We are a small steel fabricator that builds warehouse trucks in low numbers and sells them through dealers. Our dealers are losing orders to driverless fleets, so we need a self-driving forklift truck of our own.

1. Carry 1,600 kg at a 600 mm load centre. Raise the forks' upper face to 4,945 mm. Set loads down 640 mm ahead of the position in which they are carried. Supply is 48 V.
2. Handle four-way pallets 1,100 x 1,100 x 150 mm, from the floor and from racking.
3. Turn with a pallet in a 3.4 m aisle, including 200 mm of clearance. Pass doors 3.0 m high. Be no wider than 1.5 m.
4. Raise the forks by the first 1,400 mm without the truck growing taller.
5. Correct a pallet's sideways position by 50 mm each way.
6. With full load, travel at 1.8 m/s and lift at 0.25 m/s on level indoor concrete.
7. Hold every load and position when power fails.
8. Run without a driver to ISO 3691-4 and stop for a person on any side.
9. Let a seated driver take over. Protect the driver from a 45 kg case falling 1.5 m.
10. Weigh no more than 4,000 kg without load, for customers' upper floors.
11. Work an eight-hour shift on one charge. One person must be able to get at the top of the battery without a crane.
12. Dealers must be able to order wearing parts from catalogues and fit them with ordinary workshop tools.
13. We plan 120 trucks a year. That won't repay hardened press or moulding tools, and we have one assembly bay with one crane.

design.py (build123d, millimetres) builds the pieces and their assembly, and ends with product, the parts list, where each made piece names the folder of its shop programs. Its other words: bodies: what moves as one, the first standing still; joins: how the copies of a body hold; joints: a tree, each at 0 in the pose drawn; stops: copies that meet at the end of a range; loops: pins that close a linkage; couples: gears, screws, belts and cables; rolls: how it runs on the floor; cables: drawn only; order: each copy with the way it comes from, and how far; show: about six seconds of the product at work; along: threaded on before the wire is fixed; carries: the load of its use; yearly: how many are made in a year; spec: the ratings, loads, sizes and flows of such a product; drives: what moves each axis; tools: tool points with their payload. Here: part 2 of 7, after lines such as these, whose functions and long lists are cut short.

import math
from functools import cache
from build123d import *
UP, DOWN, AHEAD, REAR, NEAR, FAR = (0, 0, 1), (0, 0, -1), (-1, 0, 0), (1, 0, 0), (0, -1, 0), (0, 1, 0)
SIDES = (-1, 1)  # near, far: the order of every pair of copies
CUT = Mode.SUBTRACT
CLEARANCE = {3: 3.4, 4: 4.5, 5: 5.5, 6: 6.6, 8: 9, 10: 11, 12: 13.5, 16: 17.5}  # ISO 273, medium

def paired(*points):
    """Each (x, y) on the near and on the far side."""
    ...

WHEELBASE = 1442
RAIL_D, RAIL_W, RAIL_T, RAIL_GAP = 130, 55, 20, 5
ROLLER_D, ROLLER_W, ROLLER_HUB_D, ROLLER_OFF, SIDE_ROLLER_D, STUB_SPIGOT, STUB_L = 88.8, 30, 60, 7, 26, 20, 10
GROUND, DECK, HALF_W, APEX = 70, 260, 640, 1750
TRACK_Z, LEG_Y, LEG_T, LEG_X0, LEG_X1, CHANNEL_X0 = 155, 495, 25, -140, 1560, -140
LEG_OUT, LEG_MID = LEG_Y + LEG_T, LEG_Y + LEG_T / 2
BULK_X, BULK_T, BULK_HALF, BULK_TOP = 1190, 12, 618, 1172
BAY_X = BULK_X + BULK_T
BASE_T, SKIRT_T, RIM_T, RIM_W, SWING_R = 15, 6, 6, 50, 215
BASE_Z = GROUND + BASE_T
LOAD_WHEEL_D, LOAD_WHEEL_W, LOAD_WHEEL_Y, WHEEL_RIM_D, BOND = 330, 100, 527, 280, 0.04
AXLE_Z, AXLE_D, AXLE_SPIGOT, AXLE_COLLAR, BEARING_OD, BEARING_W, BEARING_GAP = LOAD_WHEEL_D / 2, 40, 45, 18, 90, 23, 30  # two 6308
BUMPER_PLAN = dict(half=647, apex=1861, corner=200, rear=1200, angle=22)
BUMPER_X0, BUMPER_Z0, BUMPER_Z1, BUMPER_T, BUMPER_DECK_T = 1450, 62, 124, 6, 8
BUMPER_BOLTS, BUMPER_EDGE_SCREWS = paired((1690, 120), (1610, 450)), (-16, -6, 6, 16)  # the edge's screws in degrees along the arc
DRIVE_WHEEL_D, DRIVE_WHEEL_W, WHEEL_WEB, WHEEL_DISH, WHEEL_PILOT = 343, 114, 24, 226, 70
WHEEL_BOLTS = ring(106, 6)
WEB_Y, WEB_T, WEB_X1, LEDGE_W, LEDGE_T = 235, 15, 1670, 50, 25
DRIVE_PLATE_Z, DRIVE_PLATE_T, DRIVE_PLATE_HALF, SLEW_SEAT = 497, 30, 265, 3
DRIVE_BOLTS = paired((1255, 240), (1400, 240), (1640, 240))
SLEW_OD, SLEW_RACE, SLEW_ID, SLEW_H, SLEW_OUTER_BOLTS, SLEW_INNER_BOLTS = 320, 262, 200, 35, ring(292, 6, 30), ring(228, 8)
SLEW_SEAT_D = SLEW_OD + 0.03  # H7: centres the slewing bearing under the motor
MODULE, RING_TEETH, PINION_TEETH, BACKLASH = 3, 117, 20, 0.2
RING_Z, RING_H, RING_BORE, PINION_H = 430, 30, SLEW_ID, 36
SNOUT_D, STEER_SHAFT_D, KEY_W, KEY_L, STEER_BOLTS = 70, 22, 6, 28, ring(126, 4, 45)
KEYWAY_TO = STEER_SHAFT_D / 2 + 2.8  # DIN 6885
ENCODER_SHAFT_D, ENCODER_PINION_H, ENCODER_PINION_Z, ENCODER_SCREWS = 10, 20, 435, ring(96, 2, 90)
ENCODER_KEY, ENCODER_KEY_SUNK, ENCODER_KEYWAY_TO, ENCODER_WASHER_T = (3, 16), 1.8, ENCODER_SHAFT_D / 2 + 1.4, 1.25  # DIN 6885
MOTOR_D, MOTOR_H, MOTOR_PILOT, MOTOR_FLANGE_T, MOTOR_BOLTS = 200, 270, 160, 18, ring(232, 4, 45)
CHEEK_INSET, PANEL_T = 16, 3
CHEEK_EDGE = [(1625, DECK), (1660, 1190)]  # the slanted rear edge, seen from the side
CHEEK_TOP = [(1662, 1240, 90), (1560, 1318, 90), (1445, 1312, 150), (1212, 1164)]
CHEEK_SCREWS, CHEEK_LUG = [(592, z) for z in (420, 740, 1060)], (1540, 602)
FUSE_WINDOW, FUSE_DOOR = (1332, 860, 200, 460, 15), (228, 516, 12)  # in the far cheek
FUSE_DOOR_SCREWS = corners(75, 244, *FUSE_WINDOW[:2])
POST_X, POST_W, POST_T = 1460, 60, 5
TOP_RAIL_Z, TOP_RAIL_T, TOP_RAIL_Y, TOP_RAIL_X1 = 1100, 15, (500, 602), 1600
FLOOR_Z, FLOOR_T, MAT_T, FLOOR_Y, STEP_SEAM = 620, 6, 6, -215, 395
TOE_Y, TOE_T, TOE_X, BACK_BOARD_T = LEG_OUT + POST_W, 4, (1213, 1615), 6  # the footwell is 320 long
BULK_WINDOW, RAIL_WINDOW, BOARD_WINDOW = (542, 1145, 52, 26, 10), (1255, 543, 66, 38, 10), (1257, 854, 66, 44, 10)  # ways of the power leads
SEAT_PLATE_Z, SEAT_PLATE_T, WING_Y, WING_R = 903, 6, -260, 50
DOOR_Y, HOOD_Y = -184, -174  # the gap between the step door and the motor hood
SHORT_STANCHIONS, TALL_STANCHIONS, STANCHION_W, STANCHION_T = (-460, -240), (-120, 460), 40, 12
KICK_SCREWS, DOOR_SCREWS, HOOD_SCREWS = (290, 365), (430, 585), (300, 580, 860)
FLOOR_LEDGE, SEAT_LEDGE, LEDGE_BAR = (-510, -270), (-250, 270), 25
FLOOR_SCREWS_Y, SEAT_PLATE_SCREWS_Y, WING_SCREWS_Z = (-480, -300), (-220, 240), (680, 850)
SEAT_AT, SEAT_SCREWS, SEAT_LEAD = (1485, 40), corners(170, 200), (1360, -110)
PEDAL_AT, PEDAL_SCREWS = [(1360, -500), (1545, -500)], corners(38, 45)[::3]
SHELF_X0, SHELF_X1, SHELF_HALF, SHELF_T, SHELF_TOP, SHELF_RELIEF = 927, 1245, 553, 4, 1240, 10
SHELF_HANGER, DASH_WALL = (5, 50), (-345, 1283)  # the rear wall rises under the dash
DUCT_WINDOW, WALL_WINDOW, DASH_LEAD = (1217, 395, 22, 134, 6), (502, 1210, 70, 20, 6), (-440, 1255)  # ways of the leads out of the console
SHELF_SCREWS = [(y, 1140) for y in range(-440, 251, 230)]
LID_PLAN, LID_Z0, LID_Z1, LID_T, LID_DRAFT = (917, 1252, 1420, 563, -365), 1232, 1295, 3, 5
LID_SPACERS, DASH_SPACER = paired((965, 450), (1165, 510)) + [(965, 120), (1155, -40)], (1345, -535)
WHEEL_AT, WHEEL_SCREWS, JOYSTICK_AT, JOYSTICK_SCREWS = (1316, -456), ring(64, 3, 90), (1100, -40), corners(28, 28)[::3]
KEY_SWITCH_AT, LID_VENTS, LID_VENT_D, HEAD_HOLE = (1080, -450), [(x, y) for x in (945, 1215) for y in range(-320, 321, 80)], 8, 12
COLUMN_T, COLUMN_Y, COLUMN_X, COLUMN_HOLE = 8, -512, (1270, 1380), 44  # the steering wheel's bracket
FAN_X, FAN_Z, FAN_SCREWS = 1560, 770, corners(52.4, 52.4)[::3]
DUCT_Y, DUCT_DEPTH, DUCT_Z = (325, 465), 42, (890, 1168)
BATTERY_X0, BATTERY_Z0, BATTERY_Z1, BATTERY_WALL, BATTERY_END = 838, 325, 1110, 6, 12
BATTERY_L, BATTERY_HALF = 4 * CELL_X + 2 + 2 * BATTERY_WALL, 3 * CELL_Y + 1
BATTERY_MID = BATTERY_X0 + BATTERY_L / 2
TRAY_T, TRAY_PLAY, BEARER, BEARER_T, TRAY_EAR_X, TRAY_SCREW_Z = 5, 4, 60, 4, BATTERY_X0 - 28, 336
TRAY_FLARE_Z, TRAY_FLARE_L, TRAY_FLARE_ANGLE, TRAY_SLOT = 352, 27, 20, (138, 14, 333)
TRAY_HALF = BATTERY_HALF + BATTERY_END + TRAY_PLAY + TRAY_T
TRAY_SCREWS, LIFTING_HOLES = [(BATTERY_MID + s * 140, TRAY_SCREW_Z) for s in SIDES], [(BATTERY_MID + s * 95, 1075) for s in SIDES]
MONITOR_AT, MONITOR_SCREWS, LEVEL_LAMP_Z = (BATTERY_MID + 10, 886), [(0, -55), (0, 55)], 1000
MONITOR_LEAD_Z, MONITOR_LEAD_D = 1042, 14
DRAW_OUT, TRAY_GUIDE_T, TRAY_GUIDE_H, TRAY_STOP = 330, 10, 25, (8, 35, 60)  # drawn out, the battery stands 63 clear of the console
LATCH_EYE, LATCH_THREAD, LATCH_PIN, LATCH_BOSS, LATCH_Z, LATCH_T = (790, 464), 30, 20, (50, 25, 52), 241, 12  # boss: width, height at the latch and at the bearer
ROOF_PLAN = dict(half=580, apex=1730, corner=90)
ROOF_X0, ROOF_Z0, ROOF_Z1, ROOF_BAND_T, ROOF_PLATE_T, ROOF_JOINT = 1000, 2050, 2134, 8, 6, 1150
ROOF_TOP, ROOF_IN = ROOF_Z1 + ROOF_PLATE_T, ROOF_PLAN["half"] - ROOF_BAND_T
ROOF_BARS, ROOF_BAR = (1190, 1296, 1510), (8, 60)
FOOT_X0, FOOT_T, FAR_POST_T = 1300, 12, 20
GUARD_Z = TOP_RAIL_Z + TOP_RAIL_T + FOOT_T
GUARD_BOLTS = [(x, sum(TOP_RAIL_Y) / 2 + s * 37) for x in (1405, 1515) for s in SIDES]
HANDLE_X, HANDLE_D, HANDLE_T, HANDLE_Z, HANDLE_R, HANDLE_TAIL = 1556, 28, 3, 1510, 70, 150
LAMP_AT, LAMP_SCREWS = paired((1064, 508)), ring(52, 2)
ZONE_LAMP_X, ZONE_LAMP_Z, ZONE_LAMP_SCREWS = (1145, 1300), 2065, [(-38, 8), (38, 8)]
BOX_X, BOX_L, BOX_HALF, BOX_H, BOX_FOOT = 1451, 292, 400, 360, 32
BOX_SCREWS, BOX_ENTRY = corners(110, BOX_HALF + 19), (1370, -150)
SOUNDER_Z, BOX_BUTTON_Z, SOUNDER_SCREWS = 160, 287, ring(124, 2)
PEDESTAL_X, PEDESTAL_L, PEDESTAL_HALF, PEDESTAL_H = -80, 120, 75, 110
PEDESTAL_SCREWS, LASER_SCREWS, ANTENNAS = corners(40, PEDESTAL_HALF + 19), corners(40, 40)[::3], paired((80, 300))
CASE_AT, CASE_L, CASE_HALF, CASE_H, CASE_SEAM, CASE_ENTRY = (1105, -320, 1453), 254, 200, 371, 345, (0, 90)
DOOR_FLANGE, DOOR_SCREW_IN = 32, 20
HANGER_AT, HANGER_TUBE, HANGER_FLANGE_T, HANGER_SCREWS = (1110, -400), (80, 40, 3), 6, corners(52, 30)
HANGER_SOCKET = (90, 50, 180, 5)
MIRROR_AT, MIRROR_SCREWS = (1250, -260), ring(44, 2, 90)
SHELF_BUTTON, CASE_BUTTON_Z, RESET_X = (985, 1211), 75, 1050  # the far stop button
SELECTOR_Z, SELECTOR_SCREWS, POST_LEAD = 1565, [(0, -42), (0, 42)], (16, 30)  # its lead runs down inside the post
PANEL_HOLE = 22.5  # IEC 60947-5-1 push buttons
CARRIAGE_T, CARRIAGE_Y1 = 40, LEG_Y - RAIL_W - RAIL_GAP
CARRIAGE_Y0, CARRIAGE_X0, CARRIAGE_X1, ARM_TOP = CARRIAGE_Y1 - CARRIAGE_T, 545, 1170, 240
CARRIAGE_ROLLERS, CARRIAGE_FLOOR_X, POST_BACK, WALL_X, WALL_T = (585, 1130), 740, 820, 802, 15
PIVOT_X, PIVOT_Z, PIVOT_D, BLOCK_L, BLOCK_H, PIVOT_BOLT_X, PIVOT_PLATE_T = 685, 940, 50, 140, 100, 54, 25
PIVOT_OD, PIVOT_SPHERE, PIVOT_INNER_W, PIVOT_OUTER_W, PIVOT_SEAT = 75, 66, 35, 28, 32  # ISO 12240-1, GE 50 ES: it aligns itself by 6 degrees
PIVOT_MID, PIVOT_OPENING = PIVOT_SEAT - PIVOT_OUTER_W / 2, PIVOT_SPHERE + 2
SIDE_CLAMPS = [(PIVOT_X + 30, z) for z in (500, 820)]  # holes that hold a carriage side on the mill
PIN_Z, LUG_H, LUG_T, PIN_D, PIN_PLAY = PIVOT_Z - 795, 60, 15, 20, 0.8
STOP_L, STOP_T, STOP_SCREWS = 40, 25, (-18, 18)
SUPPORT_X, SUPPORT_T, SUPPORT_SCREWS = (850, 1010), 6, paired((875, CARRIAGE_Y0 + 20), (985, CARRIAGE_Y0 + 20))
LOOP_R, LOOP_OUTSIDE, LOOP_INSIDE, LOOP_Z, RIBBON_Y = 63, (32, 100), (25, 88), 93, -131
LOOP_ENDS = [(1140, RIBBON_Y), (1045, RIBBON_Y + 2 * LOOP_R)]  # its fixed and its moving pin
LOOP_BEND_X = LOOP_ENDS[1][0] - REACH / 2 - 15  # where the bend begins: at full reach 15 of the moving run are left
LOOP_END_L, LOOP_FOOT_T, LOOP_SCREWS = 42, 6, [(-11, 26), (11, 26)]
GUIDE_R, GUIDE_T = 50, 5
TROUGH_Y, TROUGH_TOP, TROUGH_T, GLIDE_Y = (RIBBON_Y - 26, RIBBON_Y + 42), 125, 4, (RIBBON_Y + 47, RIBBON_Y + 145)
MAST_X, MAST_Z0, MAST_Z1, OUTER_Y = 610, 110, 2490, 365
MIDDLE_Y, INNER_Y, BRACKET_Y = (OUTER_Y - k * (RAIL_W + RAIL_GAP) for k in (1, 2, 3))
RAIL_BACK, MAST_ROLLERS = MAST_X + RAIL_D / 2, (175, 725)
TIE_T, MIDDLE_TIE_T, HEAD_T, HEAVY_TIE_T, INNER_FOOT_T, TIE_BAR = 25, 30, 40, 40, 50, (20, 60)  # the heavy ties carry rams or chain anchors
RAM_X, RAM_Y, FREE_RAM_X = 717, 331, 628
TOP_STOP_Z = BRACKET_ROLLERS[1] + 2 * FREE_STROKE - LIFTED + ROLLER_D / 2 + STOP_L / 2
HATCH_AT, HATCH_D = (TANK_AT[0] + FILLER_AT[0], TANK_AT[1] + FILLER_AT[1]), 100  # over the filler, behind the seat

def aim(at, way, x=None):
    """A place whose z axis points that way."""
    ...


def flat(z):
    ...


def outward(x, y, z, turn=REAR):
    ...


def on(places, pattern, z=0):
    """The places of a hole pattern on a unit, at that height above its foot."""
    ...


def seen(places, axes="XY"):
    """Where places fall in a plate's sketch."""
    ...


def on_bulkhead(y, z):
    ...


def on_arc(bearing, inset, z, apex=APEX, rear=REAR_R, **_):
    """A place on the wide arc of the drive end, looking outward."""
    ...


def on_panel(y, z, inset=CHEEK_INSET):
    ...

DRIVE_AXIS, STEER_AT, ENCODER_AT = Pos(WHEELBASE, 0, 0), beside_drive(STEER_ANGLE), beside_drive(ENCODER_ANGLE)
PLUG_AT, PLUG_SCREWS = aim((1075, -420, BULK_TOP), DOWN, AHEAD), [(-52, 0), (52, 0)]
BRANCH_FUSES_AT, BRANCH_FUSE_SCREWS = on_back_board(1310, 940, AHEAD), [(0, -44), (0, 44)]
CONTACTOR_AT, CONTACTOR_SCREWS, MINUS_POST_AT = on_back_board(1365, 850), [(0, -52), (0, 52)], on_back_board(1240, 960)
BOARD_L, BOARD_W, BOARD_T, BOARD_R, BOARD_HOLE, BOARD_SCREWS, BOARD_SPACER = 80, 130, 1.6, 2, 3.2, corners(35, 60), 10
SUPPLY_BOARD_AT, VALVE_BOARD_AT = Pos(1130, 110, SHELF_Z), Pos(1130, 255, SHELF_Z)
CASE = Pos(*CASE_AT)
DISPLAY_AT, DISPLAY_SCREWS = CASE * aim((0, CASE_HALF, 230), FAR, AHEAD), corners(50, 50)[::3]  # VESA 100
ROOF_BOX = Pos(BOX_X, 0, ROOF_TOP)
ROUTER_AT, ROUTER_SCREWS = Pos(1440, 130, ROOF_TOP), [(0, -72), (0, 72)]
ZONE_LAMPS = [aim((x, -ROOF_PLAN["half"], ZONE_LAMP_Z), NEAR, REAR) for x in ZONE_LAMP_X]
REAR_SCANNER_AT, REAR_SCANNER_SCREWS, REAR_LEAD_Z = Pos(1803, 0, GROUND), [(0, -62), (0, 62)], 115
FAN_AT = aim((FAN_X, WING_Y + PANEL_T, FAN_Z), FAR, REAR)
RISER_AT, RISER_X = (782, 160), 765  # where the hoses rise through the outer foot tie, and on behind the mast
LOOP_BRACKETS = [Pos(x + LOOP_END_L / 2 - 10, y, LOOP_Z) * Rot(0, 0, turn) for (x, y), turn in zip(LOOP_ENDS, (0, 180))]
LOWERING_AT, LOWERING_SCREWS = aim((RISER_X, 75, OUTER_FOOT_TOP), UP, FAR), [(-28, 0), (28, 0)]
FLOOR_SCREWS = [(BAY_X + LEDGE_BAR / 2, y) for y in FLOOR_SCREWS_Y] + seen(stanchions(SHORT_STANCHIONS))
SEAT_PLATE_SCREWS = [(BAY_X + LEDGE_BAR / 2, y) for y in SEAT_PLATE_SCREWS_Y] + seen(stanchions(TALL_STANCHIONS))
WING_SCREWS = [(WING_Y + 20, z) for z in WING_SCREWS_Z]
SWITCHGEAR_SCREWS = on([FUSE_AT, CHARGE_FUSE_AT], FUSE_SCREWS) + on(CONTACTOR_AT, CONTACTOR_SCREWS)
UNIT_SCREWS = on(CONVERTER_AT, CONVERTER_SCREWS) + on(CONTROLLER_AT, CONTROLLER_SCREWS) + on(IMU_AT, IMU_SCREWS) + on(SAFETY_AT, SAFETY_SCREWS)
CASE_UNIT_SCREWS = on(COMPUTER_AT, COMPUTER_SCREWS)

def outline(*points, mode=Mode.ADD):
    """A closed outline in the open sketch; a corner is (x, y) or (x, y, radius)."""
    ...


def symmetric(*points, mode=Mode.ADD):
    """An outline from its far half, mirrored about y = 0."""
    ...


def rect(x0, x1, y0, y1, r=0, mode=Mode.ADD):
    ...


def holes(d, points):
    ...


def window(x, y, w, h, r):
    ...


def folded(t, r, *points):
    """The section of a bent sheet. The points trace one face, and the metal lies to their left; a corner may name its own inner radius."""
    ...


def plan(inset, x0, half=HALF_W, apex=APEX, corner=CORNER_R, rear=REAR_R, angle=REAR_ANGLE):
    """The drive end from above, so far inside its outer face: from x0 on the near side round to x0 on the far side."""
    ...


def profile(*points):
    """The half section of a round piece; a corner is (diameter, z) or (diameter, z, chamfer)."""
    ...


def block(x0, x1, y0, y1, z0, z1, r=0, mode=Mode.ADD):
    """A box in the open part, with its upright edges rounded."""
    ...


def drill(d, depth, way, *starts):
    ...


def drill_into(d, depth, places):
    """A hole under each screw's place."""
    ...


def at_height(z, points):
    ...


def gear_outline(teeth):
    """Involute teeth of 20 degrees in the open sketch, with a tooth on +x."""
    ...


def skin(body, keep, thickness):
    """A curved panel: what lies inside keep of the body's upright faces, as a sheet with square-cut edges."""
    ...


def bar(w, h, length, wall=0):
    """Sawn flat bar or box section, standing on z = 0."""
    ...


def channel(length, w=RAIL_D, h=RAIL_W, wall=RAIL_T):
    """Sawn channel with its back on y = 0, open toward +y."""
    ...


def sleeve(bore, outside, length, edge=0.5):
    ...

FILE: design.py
def make_top_rail():
    with BuildPart() as p:
        with BuildSketch():
            outline((BAY_X, TOP_RAIL_Y[0]), (TOP_RAIL_X1, TOP_RAIL_Y[0], 10), (TOP_RAIL_X1, TOP_RAIL_Y[1], 45), (BAY_X + 10, TOP_RAIL_Y[1]), (BAY_X + 10, 565), (BAY_X, 555))
            holes(12, GUARD_BOLTS)
            holes(24, [(POST_X, LEG_OUT + POST_W / 2)])  # vents the post
            window(*RAIL_WINDOW)
        extrude(amount=TOP_RAIL_T)
    return p.part


def make_toe_board():
    """Closes the footwell in front, outside the post."""
    with BuildPart() as p:
        with BuildSketch():
            rect(*TOE_X, FLOOR_Z, TOP_RAIL_Z)
        extrude(amount=TOE_T)
    return p.part


def make_back_board():
    """Closes the seat's place behind. Its outer face carries the switchgear, which the bulkhead parts from the battery's gas."""
    with BuildPart() as p:
        with BuildSketch():
            rect(BAY_X, 1640, FLOOR_Z, TOP_RAIL_Z)
            window(*BOARD_WINDOW)
            holes(8, seen([MINUS_POST_AT], "XZ"))
            holes(6, seen(SWITCHGEAR_SCREWS, "XZ"))
            holes(5, seen(on(BRANCH_FUSES_AT, BRANCH_FUSE_SCREWS), "XZ"))
        extrude(amount=BACK_BOARD_T)
    return p.part


def make_hose_trough():
    """Reaches over the carriage's floor, and carries the fixed run of the energy chain."""
    (y0, y1), low = TROUGH_Y, LOOP_Z - TROUGH_T
    with BuildPart() as p:
        with BuildSketch(Plane.YZ.offset(LOOP_BEND_X)):
            folded(TROUGH_T, 5, (y0, TROUGH_TOP), (y0, low), (y1, low))
        extrude(amount=BULK_X - LOOP_BEND_X)
        drill_into(5, TROUGH_T, on(LOOP_BRACKETS[0], LOOP_SCREWS))
    return p.part


def ledge(span, screws):
    with BuildPart() as p:
        add(bar(LEDGE_BAR, LEDGE_BAR, span[1] - span[0]))
        drill(6, LEDGE_BAR, FAR, *[(0, -LEDGE_BAR / 2, y - span[0]) for y in screws])
    return p.part


def make_floor_ledge():
    return ledge(FLOOR_LEDGE, FLOOR_SCREWS_Y)


def make_seat_ledge():
    return ledge(SEAT_LEDGE, SEAT_PLATE_SCREWS_Y)


def stanchion(top, screws):
    with BuildPart() as p:
        add(bar(STANCHION_T, STANCHION_W, top - DECK))
        drill(6, STANCHION_T, REAR, *[(-STANCHION_T / 2, 0, z - DECK) for z in screws])
        drill(6, 18, DOWN, (0, 0, top - DECK))
    return p.part


def make_short_stanchion():
    return stanchion(FLOOR_Z, KICK_SCREWS + DOOR_SCREWS)


def make_tall_stanchion():
    return stanchion(SEAT_PLATE_Z, HOOD_SCREWS)


def make_lug():
    """One cheek of a clevis, with its origin at the pin."""
    with BuildPart() as p:
        with BuildSketch():
            outline((-35, -LUG_H), (35, -LUG_H), (23, 25, 20), (-23, 25, 20))
            holes(PIN_D, [(0, 0)])
        extrude(amount=LUG_T)
    return p.part


# ---------------------------------------------------------------- wheels, drive and steering


def hub_pockets():
    """The two ring-shaped hollows that are cast into a load wheel."""
    with BuildPart() as p:
        with BuildSketch(Plane.XZ):
            for face, floor in ((-4, LOAD_WHEEL_W / 2 - 12), (LOAD_WHEEL_W + 4, LOAD_WHEEL_W / 2 + 12)):
                outline((64, face), (117, face), (113, floor, 8), (68, floor, 8))
        revolve()
    return p.part


def make_load_wheel_hub():
    """Grey iron; takes two 6308 against a middle shoulder, and a bonded tread."""
    seat, w = LEG_OUT + AXLE_COLLAR + BEARING_W - LOAD_WHEEL_Y, LOAD_WHEEL_W
    bore = BEARING_OD - 0.03  # N7
    with BuildPart() as p:
        revolve(profile((bore, 0, 1), (WHEEL_RIM_D, 0, 2), (WHEEL_RIM_D, w, 2), (bore, w, 1), (bore, seat + BEARING_GAP), (80, seat + BEARING_GAP), (80, seat), (bore, seat)))
        add(hub_pockets(), mode=CUT)
    return p.part


def make_drive_wheel_centre():
    """Grey iron, dished on both sides; its bore sits on the gearbox's pilot."""
    w, web, rim = DRIVE_WHEEL_W / 2, WHEEL_WEB / 2, WHEEL_RIM_D
    with BuildPart() as p:
        revolve(profile((WHEEL_PILOT, -web, 1), (WHEEL_DISH, -web, 6), (WHEEL_DISH, -w, 1), (rim, -w, 2), (rim, w, 2), (WHEEL_DISH, w, 1), (WHEEL_DISH, web, 6), (WHEEL_PILOT, web, 1)))
        drill(CLEARANCE[12], WHEEL_WEB, UP, *at_height(-web, WHEEL_BOLTS))
    return p.part


def make_axle_spacer():
    return sleeve(AXLE_D + 0.5, 50, BEARING_GAP)


def make_axle_washer():
    with BuildPart() as p:
        with BuildSketch():
            Circle(26)
            holes(CLEARANCE[12], [(0, 0)])
        extrude(amount=6)
    return p.part


def make_drive_plate():
    with BuildPart() as p:
        with BuildSketch():
            rect(1228, WEB_X1, -DRIVE_PLATE_HALF, DRIVE_PLATE_HALF, 25)
            holes(MOTOR_PILOT, [(WHEELBASE, 0)])
            holes(SNOUT_D, seen([STEER_AT, ENCODER_AT]))
            holes(CLEARANCE[12], DRIVE_BOLTS + seen(on(DRIVE_AXIS, SLEW_OUTER_BOLTS)))
            holes(10, seen(on(DRIVE_AXIS, MOTOR_BOLTS)))
            holes(8, seen(on(STEER_AT, STEER_BOLTS) + on(ENCODER_AT, ENCODER_SCREWS)))
        extrude(amount=DRIVE_PLATE_T)
        drill(SLEW_SEAT_D, SLEW_SEAT, UP, (WHEELBASE, 0, 0))
    return p.part


def make_ring_gear():
    with BuildPart() as p:
        with BuildSketch():
            gear_outline(RING_TEETH)
            holes(RING_BORE, [(0, 0)])
            holes(CLEARANCE[10], SLEW_INNER_BOLTS)
        extrude(amount=RING_H)
        Cone(RING_BORE / 2 + 1, RING_BORE / 2, 1, align=(Align.CENTER, Align.CENTER, Align.MIN), mode=CUT)
    return p.part


def make_steering_pinion():
    with BuildPart() as p:
        with BuildSketch():
            gear_outline(PINION_TEETH)
            holes(STEER_SHAFT_D, [(0, 0)])
            rect(0, KEYWAY_TO, -KEY_W / 2, KEY_W / 2, mode=CUT)
        extrude(amount=PINION_H)
    return p.part


def make_encoder_pinion():
    """Keyed, and shut in between the shaft's collar and an end washer."""
    with BuildPart() as p:
        with BuildSketch():
            gear_outline(PINION_TEETH)
            holes(ENCODER_SHAFT_D, [(0, 0)])
            rect(0, ENCODER_KEYWAY_TO, -ENCODER_KEY[0] / 2, ENCODER_KEY[0] / 2, mode=CUT)
        extrude(amount=ENCODER_PINION_H)
    return p.part


def make_pinion_washer():
    with BuildPart() as p:
        with BuildSketch():
            Circle(17)
            holes(CLEARANCE[8], [(0, 0)])
        extrude(amount=4)
    return p.part


# ---------------------------------------------------------------- covers and driver's place


def body_shell():
    """The outer face of the upper body, with the flanges that the cheeks turn in at the bulkhead."""
    w = HALF_W - CHEEK_INSET
    with BuildPart() as p:
        with BuildSketch():
            outline((BAY_X, -w, 4 + PANEL_T), *plan(CHEEK_INSET, BAY_X)[1:4], (BAY_X, w, 4 + PANEL_T))
        extrude(amount=1400)
    return p.part


def behind_cheeks(y0, y1, z0, z1):
    """The room for a rear panel: it ends 3 mm from the cheek's slanted edge."""
    (xa, za), (xb, zb) = CHEEK_EDGE
    edge = lambda z: xa + 3 + (xb - xa) * (z - za) / (zb - za)
    with BuildPart() as p:
        with BuildSketch(Plane.XZ.offset(-y1)):
            outline((edge(z0), z0), (APEX, z0), (APEX, z1), (edge(z1), z1))
        extrude(amount=y1 - y0)
    return p.part


def make_near_cheek():
    with BuildPart() as keep:
        with BuildSketch(Plane.XZ.offset(400)):
            outline((BULK_X, DECK), CHEEK_EDGE[0], *CHEEK_TOP, (BULK_X, CHEEK_TOP[-1][1]))
        extrude(amount=300)
        block(BULK_X, BAY_X + 9, -CHEEK_SCREWS[0][0] + 20, 0, 0, 1400, mode=CUT)
    with BuildPart() as p:
        add(skin(body_shell(), keep.part, PANEL_T))
        drill(CLEARANCE[6], PANEL_T, REAR, *[(BAY_X, -y, z) for y, z in CHEEK_SCREWS])
    return p.part


def make_far_cheek():
    with BuildPart() as p:
        mirror(make_near_cheek(), about=Plane.XZ)
        with BuildSketch(Plane.XZ.offset(CHEEK_INSET - HALF_W)):
            with Locations(FUSE_WINDOW[:2]):
                RectangleRounded(*FUSE_WINDOW[2:])
            with Locations(*FUSE_DOOR_SCREWS):
                Circle(CLEARANCE[6] / 2)
        extrude(amount=PANEL_T, mode=CUT)
    return p.part


def make_fuse_door():
    """Four screws, from outside, open the way to the fuses and the contactor with the battery in its place."""
    with BuildPart() as p:
        with BuildSketch():
            with Locations(FUSE_WINDOW[:2]):
                RectangleRounded(*FUSE_DOOR)
            holes(CLEARANCE[6], FUSE_DOOR_SCREWS)
        extrude(amount=PANEL_T)
    return p.part


def make_cheek_lug():
    reach = HALF_W - CHEEK_INSET - PANEL_T - CHEEK_LUG[1]
    with BuildPart() as p:
        with BuildSketch():
            outline((-45, reach), (-45, -15, 5), (15, -15, 5), (15, reach - 3), (-10, reach))
            holes(CLEARANCE[6], [(0, 0)])
        extrude(amount=5)
    return p.part


def step_panel(z0, z1, screws):
    with BuildPart() as p:
        add(skin(body_shell(), behind_cheeks(-HALF_W, DOOR_Y, z0, z1), PANEL_T))
        drill_into(CLEARANCE[6], PANEL_T + 1, [on_panel(y, z) for y in SHORT_STANCHIONS for z in screws])
    return p.part


def make_kick_panel():
    return step_panel(DECK + 2, STEP_SEAM - 2, KICK_SCREWS)


def make_step_door():
    return step_panel(STEP_SEAM + 2, FLOOR_Z - 4, DOOR_SCREWS)


def make_motor_hood():
    """Round the drive end on the far side; above the floor a wing of it forms the footwell's back."""
    wing_z = FLOOR_Z + FLOOR_T + MAT_T + 4
    with BuildPart() as body:
        with BuildSketch() as s:
            outline(*plan(CHEEK_INSET, BAY_X))
            rect(BAY_X, APEX, -HALF_W, WING_Y, mode=CUT)
            fillet(s.vertices().sort_by_distance((APEX, WING_Y, 0))[0], WING_R)
            fillet(s.vertices().sort_by_distance((BAY_X, WING_Y, 0))[0], 4 + PANEL_T)
        extrude(amount=1400)
    with BuildPart() as keep:
        add(behind_cheeks(HOOD_Y, HALF_W, DECK + 2, SEAT_PLATE_Z))
        block(BULK_X, APEX, WING_Y - 1, HOOD_Y, wing_z, SEAT_PLATE_Z)
        block(BULK_X, BAY_X + 9, WING_Y + 36, 0, 0, 1400, mode=CUT)
        block(BULK_X, BAY_X + LEDGE_BAR + 10, WING_Y - 1, 0, SEAT_PLATE_Z - LEDGE_BAR - 4, 1400, mode=CUT)
    with BuildPart() as p:
        add(skin(body.part, keep.part, PANEL_T))
        drill_into(CLEARANCE[6], PANEL_T + 1, [on_panel(y, z) for y in TALL_STANCHIONS for z in HOOD_SCREWS] + [on_bulkhead(*at) for at in WING_SCREWS])
        drill_into(CLEARANCE[4], PANEL_T + 1, on(FAN_AT, FAN_SCREWS))
        with BuildSketch(Plane(FAN_AT)):
            with GridLocations(1, 14, 1, 7):
                RectangleRounded(88, 8, 3.5)  # the fan blows out here, and draws through the wheel's opening
        extrude(amount=-PANEL_T, mode=CUT)
    return p.part


def floor_outline():
    outline(*plan(CHEEK_INSET + PANEL_T + 1, BAY_X))
    rect(BAY_X + 5, APEX, 1 - TOE_Y, FLOOR_Y, mode=Mode.INTERSECT)
    window(POST_X, -TOE_Y, POST_W + 6, 2 * POST_W + 6, 6)


def make_floor_plate():
    with BuildPart() as p:
        with BuildSketch():
            floor_outline()
            holes(CLEARANCE[6], FLOOR_SCREWS)
            holes(6, [(x + i, y + j) for x, y in PEDAL_AT for i, j in PEDAL_SCREWS])
            holes(20, PEDAL_AT)
        extrude(amount=FLOOR_T)
    return p.part


def make_floor_mat():
    with BuildPart() as p:
        with BuildSketch():
            floor_outline()
            for x, y in PEDAL_AT:
                rect(x - 51, x + 51, y - 58, y + 58, 6, mode=CUT)
            with Locations(*FLOOR_SCREWS):
                Rectangle(30, 30, mode=CUT)
        extrude(amount=MAT_T)
    return p.part


def make_seat_plate():
    with BuildPart() as p:
        with BuildSketch() as s:
            outline(*plan(CHEEK_INSET, BAY_X))
            rect(BAY_X, APEX, WING_Y, LEG_OUT - BACK_BOARD_T - 1, mode=Mode.INTERSECT)
            fillet(s.vertices().sort_by_distance((APEX, WING_Y, 0))[0], WING_R)
            rect(BAY_X - 20, BAY_X + DUCT_DEPTH + 6, DUCT_Y[0] - 6, DUCT_Y[1] + 6, 8, mode=CUT)
            holes(20, [SEAT_LEAD])
            holes(HATCH_D, [HATCH_AT])
            holes(CLEARANCE[6], SEAT_PLATE_SCREWS)
            holes(CLEARANCE[8], [(SEAT_AT[0] + i, SEAT_AT[1] + j) for i, j in SEAT_SCREWS])
        extrude(amount=SEAT_PLATE_T)
    return p.part


def make_cable_duct():
    (y0, y1), x = DUCT_Y, BAY_X + DUCT_DEPTH
    with BuildPart() as p:
        with BuildSketch(Plane.XY.offset(DUCT_Z[0])):
            folded(4, 5, (BAY_X, y0), (x, y0), (x, y1), (BAY_X, y1))
        extrude(amount=DUCT_Z[1] - DUCT_Z[0])
    return p.part

def make_console_shelf():
    """A tray for the controllers and boards, closed toward the battery below it; its four walls reach up inside the lid."""
    t, inside = SHELF_T, SHELF_HALF - SHELF_RELIEF
    with BuildPart() as p:
        with BuildSketch(Plane.XZ):
            folded(t, 5, (SHELF_X0, SHELF_TOP), (SHELF_X0, BULK_TOP), (SHELF_X1, BULK_TOP), (SHELF_X1, SHELF_TOP))
        extrude(amount=inside, both=True)
        block(SHELF_X1 - t, SHELF_X1, -inside, DASH_WALL[0], SHELF_TOP, DASH_WALL[1])
        with BuildSketch(Plane.YZ.offset(SHELF_X0 + SHELF_RELIEF)):
            folded(t, 5, (-SHELF_HALF, SHELF_TOP), (-SHELF_HALF, BULK_TOP), (SHELF_HALF, BULK_TOP), (SHELF_HALF, SHELF_TOP))
        extrude(amount=SHELF_X1 - SHELF_X0 - 2 * SHELF_RELIEF)
        for plane, (u, v, *size) in ((Plane.XY.offset(BULK_TOP), DUCT_WINDOW), (Plane.YZ.offset(SHELF_X1 - t), WALL_WINDOW)):
            with BuildSketch(plane), Locations((u, v)):
                RectangleRounded(*size)
            extrude(amount=t, mode=CUT)
        drill(20, t, AHEAD, (SHELF_X1, *DASH_LEAD))
        drill(PANEL_HOLE, 2 * SHELF_HALF, FAR, (SHELF_BUTTON[0], -SHELF_HALF, SHELF_BUTTON[1]))
        drill(PANEL_HOLE, t, FAR, (RESET_X, -SHELF_HALF, SHELF_BUTTON[1]))
        drill(CLEARANCE[6], t, UP, *at_height(BULK_TOP, LID_SPACERS + seen(on(PLUG_AT, PLUG_SCREWS))))
        drill(CLEARANCE[5], t, UP, *at_height(BULK_TOP, seen(UNIT_SCREWS)))
        drill(3, t, UP, *at_height(BULK_TOP, seen(on([SUPPLY_BOARD_AT, VALVE_BOARD_AT], BOARD_SCREWS))))
    return p.part


def make_shelf_hanger():
    """Welded under the shelf, and screwed to the bulkhead's back."""
    t, h = SHELF_HANGER
    with BuildPart() as p:
        with BuildSketch():
            outline((SHELF_SCREWS[0][0] - 20, BULK_TOP), (SHELF_SCREWS[0][0] - 20, BULK_TOP - h, 5), (SHELF_SCREWS[-1][0] + 20, BULK_TOP - h, 5), (SHELF_SCREWS[-1][0] + 20, BULK_TOP))
            holes(CLEARANCE[8], SHELF_SCREWS)
        extrude(amount=t)
    return p.part


def lid_body(inset, z0=LID_Z0):
    x0, x1, x2, half, dash = LID_PLAN
    with BuildPart() as p:
        for z in (z0, LID_Z1 - inset):
            i = inset + (z - LID_Z0) * math.tan(math.radians(LID_DRAFT))
            with BuildSketch(Plane.XY.offset(z)):
                outline((x0 + i, i - half, 24 - i), (x2 - i, i - half, 40 - i), (x2 - i, dash - i, 60 - i), (x1 - i, dash - i, 50 + i), (x1 - i, half - i, 24 - i), (x0 + i, half - i, 24 - i))
        loft(ruled=True)
        fillet(p.faces().sort_by(Axis.Z)[-1].edges(), 14 - inset)
    return p.part


def make_console_lid():
    """Thermoformed armrest and dash, vented at its top. With the wheel off and the mast reached out, it lifts 110 and slides forward."""
    with BuildPart() as p:
        add(lid_body(0))
        add(lid_body(LID_T, LID_Z0 - 1), mode=CUT)
        drill(CLEARANCE[6], LID_T, DOWN, *at_height(LID_Z1, LID_SPACERS + [DASH_SPACER]))
        drill(CLEARANCE[5], LID_T, DOWN, *at_height(LID_Z1, seen(on(Pos(*JOYSTICK_AT), JOYSTICK_SCREWS))))
        drill(HEAD_HOLE, LID_T, DOWN, *at_height(LID_Z1, seen(on(Pos(*WHEEL_AT), WHEEL_SCREWS))))
        drill(LID_VENT_D, LID_T, DOWN, *at_height(LID_Z1, LID_VENTS))
        drill(COLUMN_HOLE, LID_T, DOWN, *at_height(LID_Z1, [WHEEL_AT, JOYSTICK_AT]))
        drill(PANEL_HOLE, LID_T, DOWN, (*KEY_SWITCH_AT, LID_Z1))
    return p.part


def make_column_bracket():
    """Stands on the near guard foot, and carries the steering wheel."""
    (x0, x1), top = COLUMN_X, LID_Z1 - LID_T - COLUMN_T
    with BuildPart() as p:
        with BuildSketch(Plane.YZ.offset(x0)):
            folded(COLUMN_T, 15, (COLUMN_Y, GUARD_Z), (COLUMN_Y, top), (WHEEL_AT[1] + 48, top))
        extrude(amount=x1 - x0)
        with BuildSketch(Plane.XZ.offset(-COLUMN_Y)):
            outline((x0, GUARD_Z), (FOOT_X0 + 10, GUARD_Z), (x0, top - 40))
        extrude(amount=COLUMN_T, mode=CUT)
        drill(COLUMN_HOLE, COLUMN_T, UP, (*WHEEL_AT, top))
        drill(CLEARANCE[5], COLUMN_T, UP, *at_height(top, seen(on(Pos(*WHEEL_AT), WHEEL_SCREWS))))
    return p.part


def make_bumper_deck():
    with BuildPart() as p:
        with BuildSketch():
            outline(*plan(BUMPER_T, BUMPER_X0, **BUMPER_PLAN))
            symmetric((BULK_X, 585), (1545, 585, 40), (1580, 400, 60), (1668, 150, 60), (1668, 0), mode=CUT)
            holes(CLEARANCE[10], BUMPER_BOLTS)
            holes(6, seen(on(REAR_SCANNER_AT, REAR_SCANNER_SCREWS)))
        extrude(amount=BUMPER_DECK_T)
    return p.part


def bumper_screws(inset):
    return [on_arc(a, inset, (BUMPER_Z0 + BUMPER_Z1) / 2, **BUMPER_PLAN) for a in BUMPER_EDGE_SCREWS]


def make_bumper_carrier():
    with BuildPart() as p:
        with BuildSketch(Plane.XY.offset(BUMPER_Z0)):
            outline(*plan(0, BUMPER_X0, **BUMPER_PLAN))
            outline(*plan(BUMPER_T, BUMPER_X0, **BUMPER_PLAN), mode=CUT)
        extrude(amount=BUMPER_Z1 - BUMPER_Z0)
        drill_into(6, BUMPER_T + 1, bumper_screws(0))
        drill_into(12, BUMPER_T + 1, [on_arc(4, 0, 100, **BUMPER_PLAN)])
    return p.part


# ---------------------------------------------------------------- battery


def make_battery_tray():
    """Slides on the legs; its flared sides lead the battery in. For service its two bolts come out and its two latches drop into the carriage, which draws it to the stops."""
    x, y0, y1 = LATCH_EYE[0] - LATCH_BOSS[0] / 2 - 3, LATCH_EYE[1] - LATCH_BOSS[0] / 2, LEG_MID + 28
    flare = math.radians(TRAY_FLARE_ANGLE)
    side = [(TRAY_HALF, DECK), (TRAY_HALF, TRAY_FLARE_Z), (TRAY_HALF + TRAY_FLARE_L * math.sin(flare), TRAY_FLARE_Z + TRAY_FLARE_L * math.cos(flare))]
    with BuildPart() as p:
        with BuildSketch(Plane.YZ.offset(BATTERY_X0)):
            folded(TRAY_T, 6, *[(-y, z) for y, z in reversed(side)], *side)
        extrude(amount=BATTERY_L)
        with BuildSketch(Plane.XY.offset(DECK)):
            for s in SIDES:
                outline(*[(BATTERY_X0, s * y0), (BATTERY_X0, s * y1), (x, s * y1, 10), (x, s * y0, 3)][::s])
            holes(CLEARANCE[12], paired((TRAY_EAR_X, LEG_MID)))
            holes(LATCH_THREAD + 1, paired(LATCH_EYE))
        extrude(amount=TRAY_T)
        drill(CLEARANCE[8], 2 * TRAY_HALF, FAR, *[(x, -TRAY_HALF, z) for x, z in TRAY_SCREWS])
        with BuildSketch(Plane.XZ), Locations((BATTERY_MID, TRAY_SLOT[2])):
            SlotOverall(*TRAY_SLOT[:2])  # shows that the battery is down on its bearers
        extrude(amount=TRAY_HALF, both=True, mode=CUT)
    return p.part


def make_tray_guide():
    """Runs inside a leg plate. Its tongue enters the bulkhead, so that the battery can't pitch forward."""
    rear, low = BATTERY_X0 + BATTERY_L, DECK - TRAY_GUIDE_H
    with BuildPart() as p:
        with BuildSketch():
            outline((BATTERY_X0, low), (BAY_X - 3, low), (BAY_X, low + 3), (BAY_X, DECK - 4), (BAY_X - 3, DECK - 1), (rear + 2, DECK - 1), (rear - 4, DECK), (BATTERY_X0, DECK))
        extrude(amount=TRAY_GUIDE_T)
    return p.part


def make_tray_stop():
    return bar(*TRAY_STOP)


def make_latch_boss():
    """Welded to the tray's ear and to the front bearer, so that the latch's moment passes by the thin ear. Its origin is under the latch."""
    width, toe, heel = LATCH_BOSS
    bearer = TRAY_SCREWS[0][0] - BEARER / 2 - LATCH_EYE[0]
    with BuildPart() as p:
        with BuildSketch(Plane.XZ):
            outline((-width / 2, 0), (bearer, 0), (bearer, heel), (bearer - 12, heel), (width / 2 + 3, toe, 6), (-width / 2, toe))
        extrude(amount=width / 2, both=True)
        drill(LATCH_THREAD, toe, UP, (0, 0, 0))
    return p.part


def make_battery_bearer():
    return bar(BEARER, BEARER, 2 * BATTERY_HALF, BEARER_T)


def make_battery_end():
    with BuildPart() as p:
        with BuildSketch():
            outline((BATTERY_X0, BATTERY_Z0), (BATTERY_X0 + BATTERY_L, BATTERY_Z0), (BATTERY_X0 + BATTERY_L, BATTERY_Z1, 25), (BATTERY_X0, BATTERY_Z1, 25))
            holes(28, LIFTING_HOLES)
            holes(8, TRAY_SCREWS)
            holes(16, [(MONITOR_AT[0], LEVEL_LAMP_Z)])
            holes(MONITOR_LEAD_D, [(MONITOR_AT[0], MONITOR_LEAD_Z)])
            holes(4, [(MONITOR_AT[0] + x, MONITOR_AT[1] + z) for x, z in MONITOR_SCREWS])
        extrude(amount=BATTERY_END)
    return p.part


def make_battery_wall():
    with BuildPart() as p:
        with BuildSketch():
            rect(-BATTERY_HALF, BATTERY_HALF, BATTERY_Z0, BATTERY_Z1 - 25)
        extrude(amount=BATTERY_WALL)
    return p.part


def make_battery_floor():
    with BuildPart() as p:
        with BuildSketch():
            rect(BATTERY_X0 + BATTERY_WALL, BATTERY_X0 + BATTERY_L - BATTERY_WALL, -BATTERY_HALF, BATTERY_HALF)
        extrude(amount=BATTERY_WALL)
    return p.part


# ---------------------------------------------------------------- overhead guard and its boxes


def make_guard_foot():
    with BuildPart() as p:
        with BuildSketch():
            outline((FOOT_X0, TOP_RAIL_Y[0], 10), (TOP_RAIL_X1, TOP_RAIL_Y[0], 10), (TOP_RAIL_X1, TOP_RAIL_Y[1], 45), (FOOT_X0, TOP_RAIL_Y[1], 10))
            holes(CLEARANCE[12], GUARD_BOLTS)
            holes(6, [(DASH_SPACER[0], -DASH_SPACER[1])])
        extrude(amount=FOOT_T)
    return p.part


def make_near_post():
    with BuildPart() as p:
        add(bar(POST_W, POST_W, ROOF_Z1 - GUARD_Z, POST_T))
        drill(POST_LEAD[0], POST_T, AHEAD, (POST_W / 2, 0, POST_LEAD[1]))
        drill(POST_LEAD[0], POST_T, NEAR, (0, POST_W / 2, SELECTOR_Z - GUARD_Z))
        drill(5, POST_T, NEAR, *[(0, POST_W / 2, SELECTOR_Z - GUARD_Z + z) for _, z in SELECTOR_SCREWS])
    return p.part


def make_far_post():
    with BuildPart() as p:
        with BuildSketch():
            outline((1310, GUARD_Z), (1585, GUARD_Z), (1585, 1390, 200), (1450, ROOF_Z0, 100), (1450, ROOF_Z1), (1310, ROOF_Z1))
        extrude(amount=FAR_POST_T)
    return p.part


def make_grab_handle():
    """Hangs from the roof, and turns in to the near post at 45 degrees."""
    tail = HANDLE_TAIL * math.sqrt(0.5)
    with BuildPart() as p:
        with BuildLine(Plane.XZ):
            FilletPolyline((0, 0), (0, HANDLE_Z - ROOF_Z1), (-tail, HANDLE_Z - ROOF_Z1 - tail), radius=HANDLE_R)
        with BuildSketch():
            Circle(HANDLE_D / 2)
            Circle(HANDLE_D / 2 - HANDLE_T, mode=CUT)
        sweep()
    return p.part


def make_roof_hoop():
    with BuildPart() as p:
        with BuildSketch():
            outline(*plan(0, ROOF_JOINT, **ROOF_PLAN))
            outline(*plan(ROOF_BAND_T, ROOF_JOINT, **ROOF_PLAN), mode=CUT)
        extrude(amount=ROOF_Z1 - ROOF_Z0)
        drill_into(5, ROOF_BAND_T + 1, [flat(-ROOF_Z0) * at for at in on(ZONE_LAMPS, ZONE_LAMP_SCREWS)[1:]])
    return p.part


def make_roof_front():
    half = ROOF_PLAN["half"]
    with BuildPart() as p:
        with BuildSketch():
            folded(ROOF_BAND_T, 64, (ROOF_JOINT, half), (ROOF_X0, half), (ROOF_X0, -half), (ROOF_JOINT, -half))
        extrude(amount=ROOF_Z1 - ROOF_Z0)
        drill_into(5, ROOF_BAND_T + 1, [flat(-ROOF_Z0) * on(ZONE_LAMPS, ZONE_LAMP_SCREWS)[0]])
    return p.part


def make_roof_bar():
    return bar(*ROOF_BAR, 2 * ROOF_IN)


def make_roof_plate():
    """Slotted ahead of the roof box, so that the driver sees the forks."""
    near, *rear, far = plan(4, ROOF_X0 + 4, **ROOF_PLAN)
    with BuildPart() as p:
        with BuildSketch():
            outline((*near, 68), *rear, (*far, 68))
            with Locations(*[(x, y) for x in (1100, 1243) for y in range(-130, 400, 100)]):
                RectangleRounded(84, 70, 10, mode=CUT)
            holes(6, seen(on(ROOF_BOX, BOX_SCREWS) + on(Pos(*HANGER_AT), HANGER_SCREWS)))
            holes(5, seen(on([Pos(*at) for at in LAMP_AT], LAMP_SCREWS) + on(Pos(*MIRROR_AT), MIRROR_SCREWS) + on(ROUTER_AT, ROUTER_SCREWS)))
            holes(16, LAMP_AT)
            holes(50, [BOX_ENTRY])
        extrude(amount=ROOF_PLATE_T)
    return p.part


def door_screws(length, half, height):
    """The places of the screws that hold the two doors of a box, from its sides."""
    return [at for s in SIDES for z in (50, height - 50) for at in outward(s * (length / 2 - DOOR_SCREW_IN), half, z)]


def hat(half, height, length):
    """A sheet folded over, with a foot turned out on each side."""
    y, foot = half - PANEL_T, half + BOX_FOOT
    with BuildPart() as p:
        with BuildSketch(Plane.YZ):
            folded(PANEL_T, 4, (-foot, 0), (-y, 0), (-y, height - PANEL_T), (y, height - PANEL_T), (y, 0), (foot, 0))
        extrude(amount=length / 2, both=True)
    return p.part


def make_roof_box():
    with BuildPart() as p:
        add(hat(BOX_HALF, BOX_H, BOX_L))
        drill(CLEARANCE[6], PANEL_T, UP, *at_height(0, BOX_SCREWS))
        drill_into(CLEARANCE[5], PANEL_T + 1, door_screws(BOX_L, BOX_HALF, BOX_H) + on(aim((10, -BOX_HALF, SOUNDER_Z), NEAR, REAR), SOUNDER_SCREWS))
        drill(96, PANEL_T, FAR, (10, -BOX_HALF, SOUNDER_Z))
        drill(PANEL_HOLE, PANEL_T, FAR, (10, -BOX_HALF, BOX_BUTTON_Z))
        drill(PANEL_HOLE, PANEL_T, DOWN, *at_height(BOX_H, ANTENNAS))
        drill(20, PANEL_T, DOWN, (PEDESTAL_X, 0, BOX_H))
        drill(CLEARANCE[6], PANEL_T, DOWN, *at_height(BOX_H, seen(on(Pos(PEDESTAL_X, 0), PEDESTAL_SCREWS))))
    return p.part


def box_door(half, height, sill):
    y = half - PANEL_T
    with BuildPart() as p:
        with BuildSketch(Plane.XY.offset(sill)):
            folded(PANEL_T, 4, (-DOOR_FLANGE, -y), (0, -y), (0, y), (-DOOR_FLANGE, y))
        extrude(amount=height - 7 - sill)
        drill(CLEARANCE[5], 2 * y, FAR, *[(-DOOR_SCREW_IN, -y, z) for z in (50, height - 50)])
    return p.part


def make_roof_box_door():
    return box_door(BOX_HALF, BOX_H, 4)


def make_laser_pedestal():
    with BuildPart() as p:
        add(hat(PEDESTAL_HALF, PEDESTAL_H, PEDESTAL_L))
        drill(CLEARANCE[6], PANEL_T, UP, *at_height(0, PEDESTAL_SCREWS))
        drill(CLEARANCE[5], PANEL_T, DOWN, *at_height(PEDESTAL_H, LASER_SCREWS))
        drill(30, PANEL_T, DOWN, (0, 0, PEDESTAL_H))
    return p.part


def make_computer_case():
    with BuildPart() as p:
        with BuildSketch(Plane.YZ):
            folded(PANEL_T, 4, (CASE_HALF, CASE_SEAM), (CASE_HALF, CASE_H), (-CASE_HALF, CASE_H), (-CASE_HALF, 0))
        extrude(amount=CASE_L / 2, both=True)
        drill_into(CLEARANCE[5], PANEL_T + 1, door_screws(CASE_L, CASE_HALF, CASE_H)[::2])
        drill(CLEARANCE[6], PANEL_T, DOWN, *at_height(CASE_H, seen(on(CASE.inverse() * Pos(*HANGER_AT), HANGER_SCREWS))))
        drill(80, PANEL_T, DOWN, (*CASE_ENTRY, CASE_H))
    return p.part


def make_case_floor():
    """The floor, and the wall that carries the display toward the driver."""
    with BuildPart() as p:
        with BuildSketch(Plane.YZ):
            folded(PANEL_T, 4, (PANEL_T - CASE_HALF, 0), (CASE_HALF, 0), (CASE_HALF, CASE_SEAM))
        extrude(amount=CASE_L / 2, both=True)
        with BuildSketch():
            with GridLocations(20, 1, 9, 1), Locations((0, 38)):
                RectangleRounded(8, 36, 3.5)  # vents
        extrude(amount=PANEL_T, mode=CUT)
        drill_into(CLEARANCE[5], PANEL_T + 1, [CASE.inverse() * at for at in CASE_UNIT_SCREWS])
        drill_into(CLEARANCE[5], PANEL_T + 1, door_screws(CASE_L, CASE_HALF, CASE_H)[1::2])
        drill_into(CLEARANCE[4], PANEL_T + 1, on(CASE.inverse() * DISPLAY_AT, DISPLAY_SCREWS))
        drill_into(20, PANEL_T + 1, [CASE.inverse() * DISPLAY_AT])
        drill(PANEL_HOLE, PANEL_T, NEAR, (0, CASE_HALF, CASE_BUTTON_Z))
    return p.part


def make_case_door():
    return box_door(CASE_HALF, CASE_H, 7)


def make_hanger_tube():
    return bar(*HANGER_TUBE[:2], ROOF_Z1 - CASE_AT[2] - CASE_H - 2 * HANGER_FLANGE_T, HANGER_TUBE[2])


def make_hanger_socket():
    """Stiffens the hanger's root."""
    return bar(*HANGER_SOCKET)


def make_hanger_flange():
    with BuildPart() as p:
        with BuildSketch():
            RectangleRounded(126, 84, 8)
            holes(CLEARANCE[6], HANGER_SCREWS)
            holes(20, [(0, 0)])
        extrude(amount=HANGER_FLANGE_T)
    return p.part


# ---------------------------------------------------------------- reach carriage


def carriage_side(stock):
    """The top of its post is the pivot block's seat, and is milled; stock: what the torch leaves on it."""
    top, x0, x1 = PIVOT_Z - BLOCK_H / 2, PIVOT_X - BLOCK_L / 2, PIVOT_X + BLOCK_L / 2
    with BuildPart() as p:
        with BuildSketch():
            outline((CARRIAGE_X0, GROUND, 20), (CARRIAGE_X1, GROUND, 20), (CARRIAGE_X1, ARM_TOP, 10), (POST_BACK, ARM_TOP, 25), (POST_BACK, top - 60, 20),
                    (x1, top), *[(x1, top + stock)] * (stock > 0), (x0, top + stock), (x0, ARM_TOP + 40, 60), (CARRIAGE_X0, ARM_TOP - 20, 30))
            holes(STUB_SPIGOT, [(x, TRACK_Z) for x in CARRIAGE_ROLLERS])
            holes(CLEARANCE[6], SIDE_CLAMPS)
        extrude(amount=CARRIAGE_T)
        drill(16, 42, NEAR, *[(PIVOT_X + s * PIVOT_BOLT_X, top, CARRIAGE_T / 2) for s in SIDES])
        drill(8, 20, NEAR, *[(x, ARM_TOP, CARRIAGE_T / 2) for x, _ in SUPPORT_SCREWS[::2]])
    return p.part


def make_carriage_side():
    return carriage_side(0)


def make_carriage_floor():
    with BuildPart() as p:
        with BuildSketch():
            symmetric((CARRIAGE_FLOOR_X, CARRIAGE_Y0), (CARRIAGE_X1 - 10, CARRIAGE_Y0))
        extrude(amount=BASE_T)
    return p.part


def make_carriage_wall():
    """Stands back, and ends high, so that the hoses swing clear of it when the mast tilts forward."""
    with BuildPart() as p:
        with BuildSketch():
            rect(-CARRIAGE_Y0, CARRIAGE_Y0, 400, 810)
            rect(-300, 300, 500, 690, 30, mode=CUT)
        extrude(amount=WALL_T)
    return p.part


def make_support_plate():
    """Covers the hose loop and ties the arms."""
    with BuildPart() as p:
        with BuildSketch():
            rect(*SUPPORT_X, -CARRIAGE_Y1, CARRIAGE_Y1, 8)
            holes(CLEARANCE[8], SUPPORT_SCREWS)
        extrude(amount=SUPPORT_T)
    return p.part


def make_latch_plate():
    """Stands out from the carriage's post; the battery tray's latch drops into its eye."""
    x, y = LATCH_EYE
    with BuildPart() as p:
        with BuildSketch():
            outline((x - 80, CARRIAGE_Y1), (x + 35, CARRIAGE_Y1), (x + 35, y + 18, 12), (x - 32, y + 18, 12))
            holes(LATCH_PIN + 1, [LATCH_EYE])
        extrude(amount=LATCH_T)
    return p.part


def make_hose_guide():
    with BuildPart() as p:
        with BuildSketch():
            Circle(GUIDE_R)
            Circle(GUIDE_R - GUIDE_T, mode=CUT)
        extrude(amount=150)
    return p.part


def make_chain_glide():
    """Lies on the carriage's floor, level with the trough, under the bend and the moving run of the energy chain."""
    x0, x1, (y0, y1) = LOOP_BEND_X - LOOP_R - 7, LOOP_ENDS[1][0] + LOOP_END_L - 10, GLIDE_Y
    with BuildPart() as p:
        with BuildSketch():
            outline((x0, y0, 8), (x1, y0, 8), (x1, y1 - 12), (x1 - 12, y1), (x0, y1, 8))
            holes(5, seen(on(LOOP_BRACKETS[1], LOOP_SCREWS)))
        extrude(amount=LOOP_Z - BASE_Z)
    return p.part


def make_pivot_block():
    """The shoulder behind its bearing takes the mast's side thrust."""
    with BuildPart() as p:
        with BuildSketch():
            Rectangle(BLOCK_L, BLOCK_H)
        extrude(amount=CARRIAGE_T)
        drill(PIVOT_OPENING, CARRIAGE_T, UP, (0, 0, 0))
        drill(PIVOT_OD, PIVOT_SEAT, UP, (0, 0, 0))
        Cone(PIVOT_OD / 2 + 1, PIVOT_OD / 2, 1, align=(Align.CENTER, Align.CENTER, Align.MIN), mode=CUT)
        drill(CLEARANCE[16], BLOCK_H, NEAR, *[(s * PIVOT_BOLT_X, BLOCK_H / 2, CARRIAGE_T / 2) for s in SIDES])
        drill(6, BLOCK_H / 2, NEAR, (0, BLOCK_H / 2, PIVOT_MID))  # grease nipple, over the outer ring's groove
    return p.part


# ---------------------------------------------------------------- mast


def make_outer_rail():
    return channel(MAST_Z1 - MAST_Z0)


def make_moving_rail():
    with BuildPart() as p:
        add(channel(MAST_Z1 - MAST_Z0))
        drill(STUB_SPIGOT, STUB_L + 1, FAR, *[(0, 0, z - MAST_Z0) for z in MAST_ROLLERS])
        drill(10, RAIL_T, FAR, *[(x, 0, TOP_STOP_Z - MAST_Z0) for x in STOP_SCREWS])
    return p.part


def make_pivot_plate():
    with BuildPart() as p:
        with BuildSketch():
            outline((MAST_X - 50, PIVOT_Z - 110, 15), (RAIL_BACK - 10, PIVOT_Z - 110, 15), (PIVOT_X + 65, PIVOT_Z - 45, 30),
                    (PIVOT_X + 65, PIVOT_Z + 45, 30), (RAIL_BACK - 10, PIVOT_Z + 110, 15), (MAST_X - 50, PIVOT_Z + 110, 15))
            holes(PIVOT_D, [(PIVOT_X, PIVOT_Z)])
        extrude(amount=PIVOT_PLATE_T)
    return p.part


def make_trunnion():
    """Stands 8 short of the pivot plate's back, for a plug weld. The bearing's inner ring is pressed on up to its collar."""
    collar, seat = CARRIAGE_Y0 + PIVOT_MID - PIVOT_INNER_W / 2 - OUTER_Y, PIVOT_D + 0.03
    end = collar + PIVOT_INNER_W + 2
    with BuildPart() as p:
        revolve(profile((0, 8), (PIVOT_D - 0.1, 8, 1), (PIVOT_D - 0.1, PIVOT_PLATE_T), (56, PIVOT_PLATE_T), (56, collar, 0.5), (seat, collar), (seat, end, 2), (0, end)))
    return p.part


def make_outer_foot_tie():
    with BuildPart() as p:
        with BuildSketch():
            symmetric((RAIL_BACK + 8, MIDDLE_Y - 3), (RAIL_BACK, MIDDLE_Y + RAIL_GAP), (RAIL_BACK, OUTER_Y + 8), (760, OUTER_Y + 8, 20), (805, 280, 20))
            holes(CLEARANCE[12], paired((RAM_X, RAM_Y)))
            holes(30, seen([LOWERING_AT]))
            rect(RISER_AT[0] - 14, 830, RISER_AT[1] - 38, RISER_AT[1] + 38, 10, mode=CUT)
        extrude(amount=HEAVY_TIE_T)
        drill(8, 22, DOWN, *at_height(HEAVY_TIE_T, seen(on(LOWERING_AT, LOWERING_SCREWS))))
    return p.part
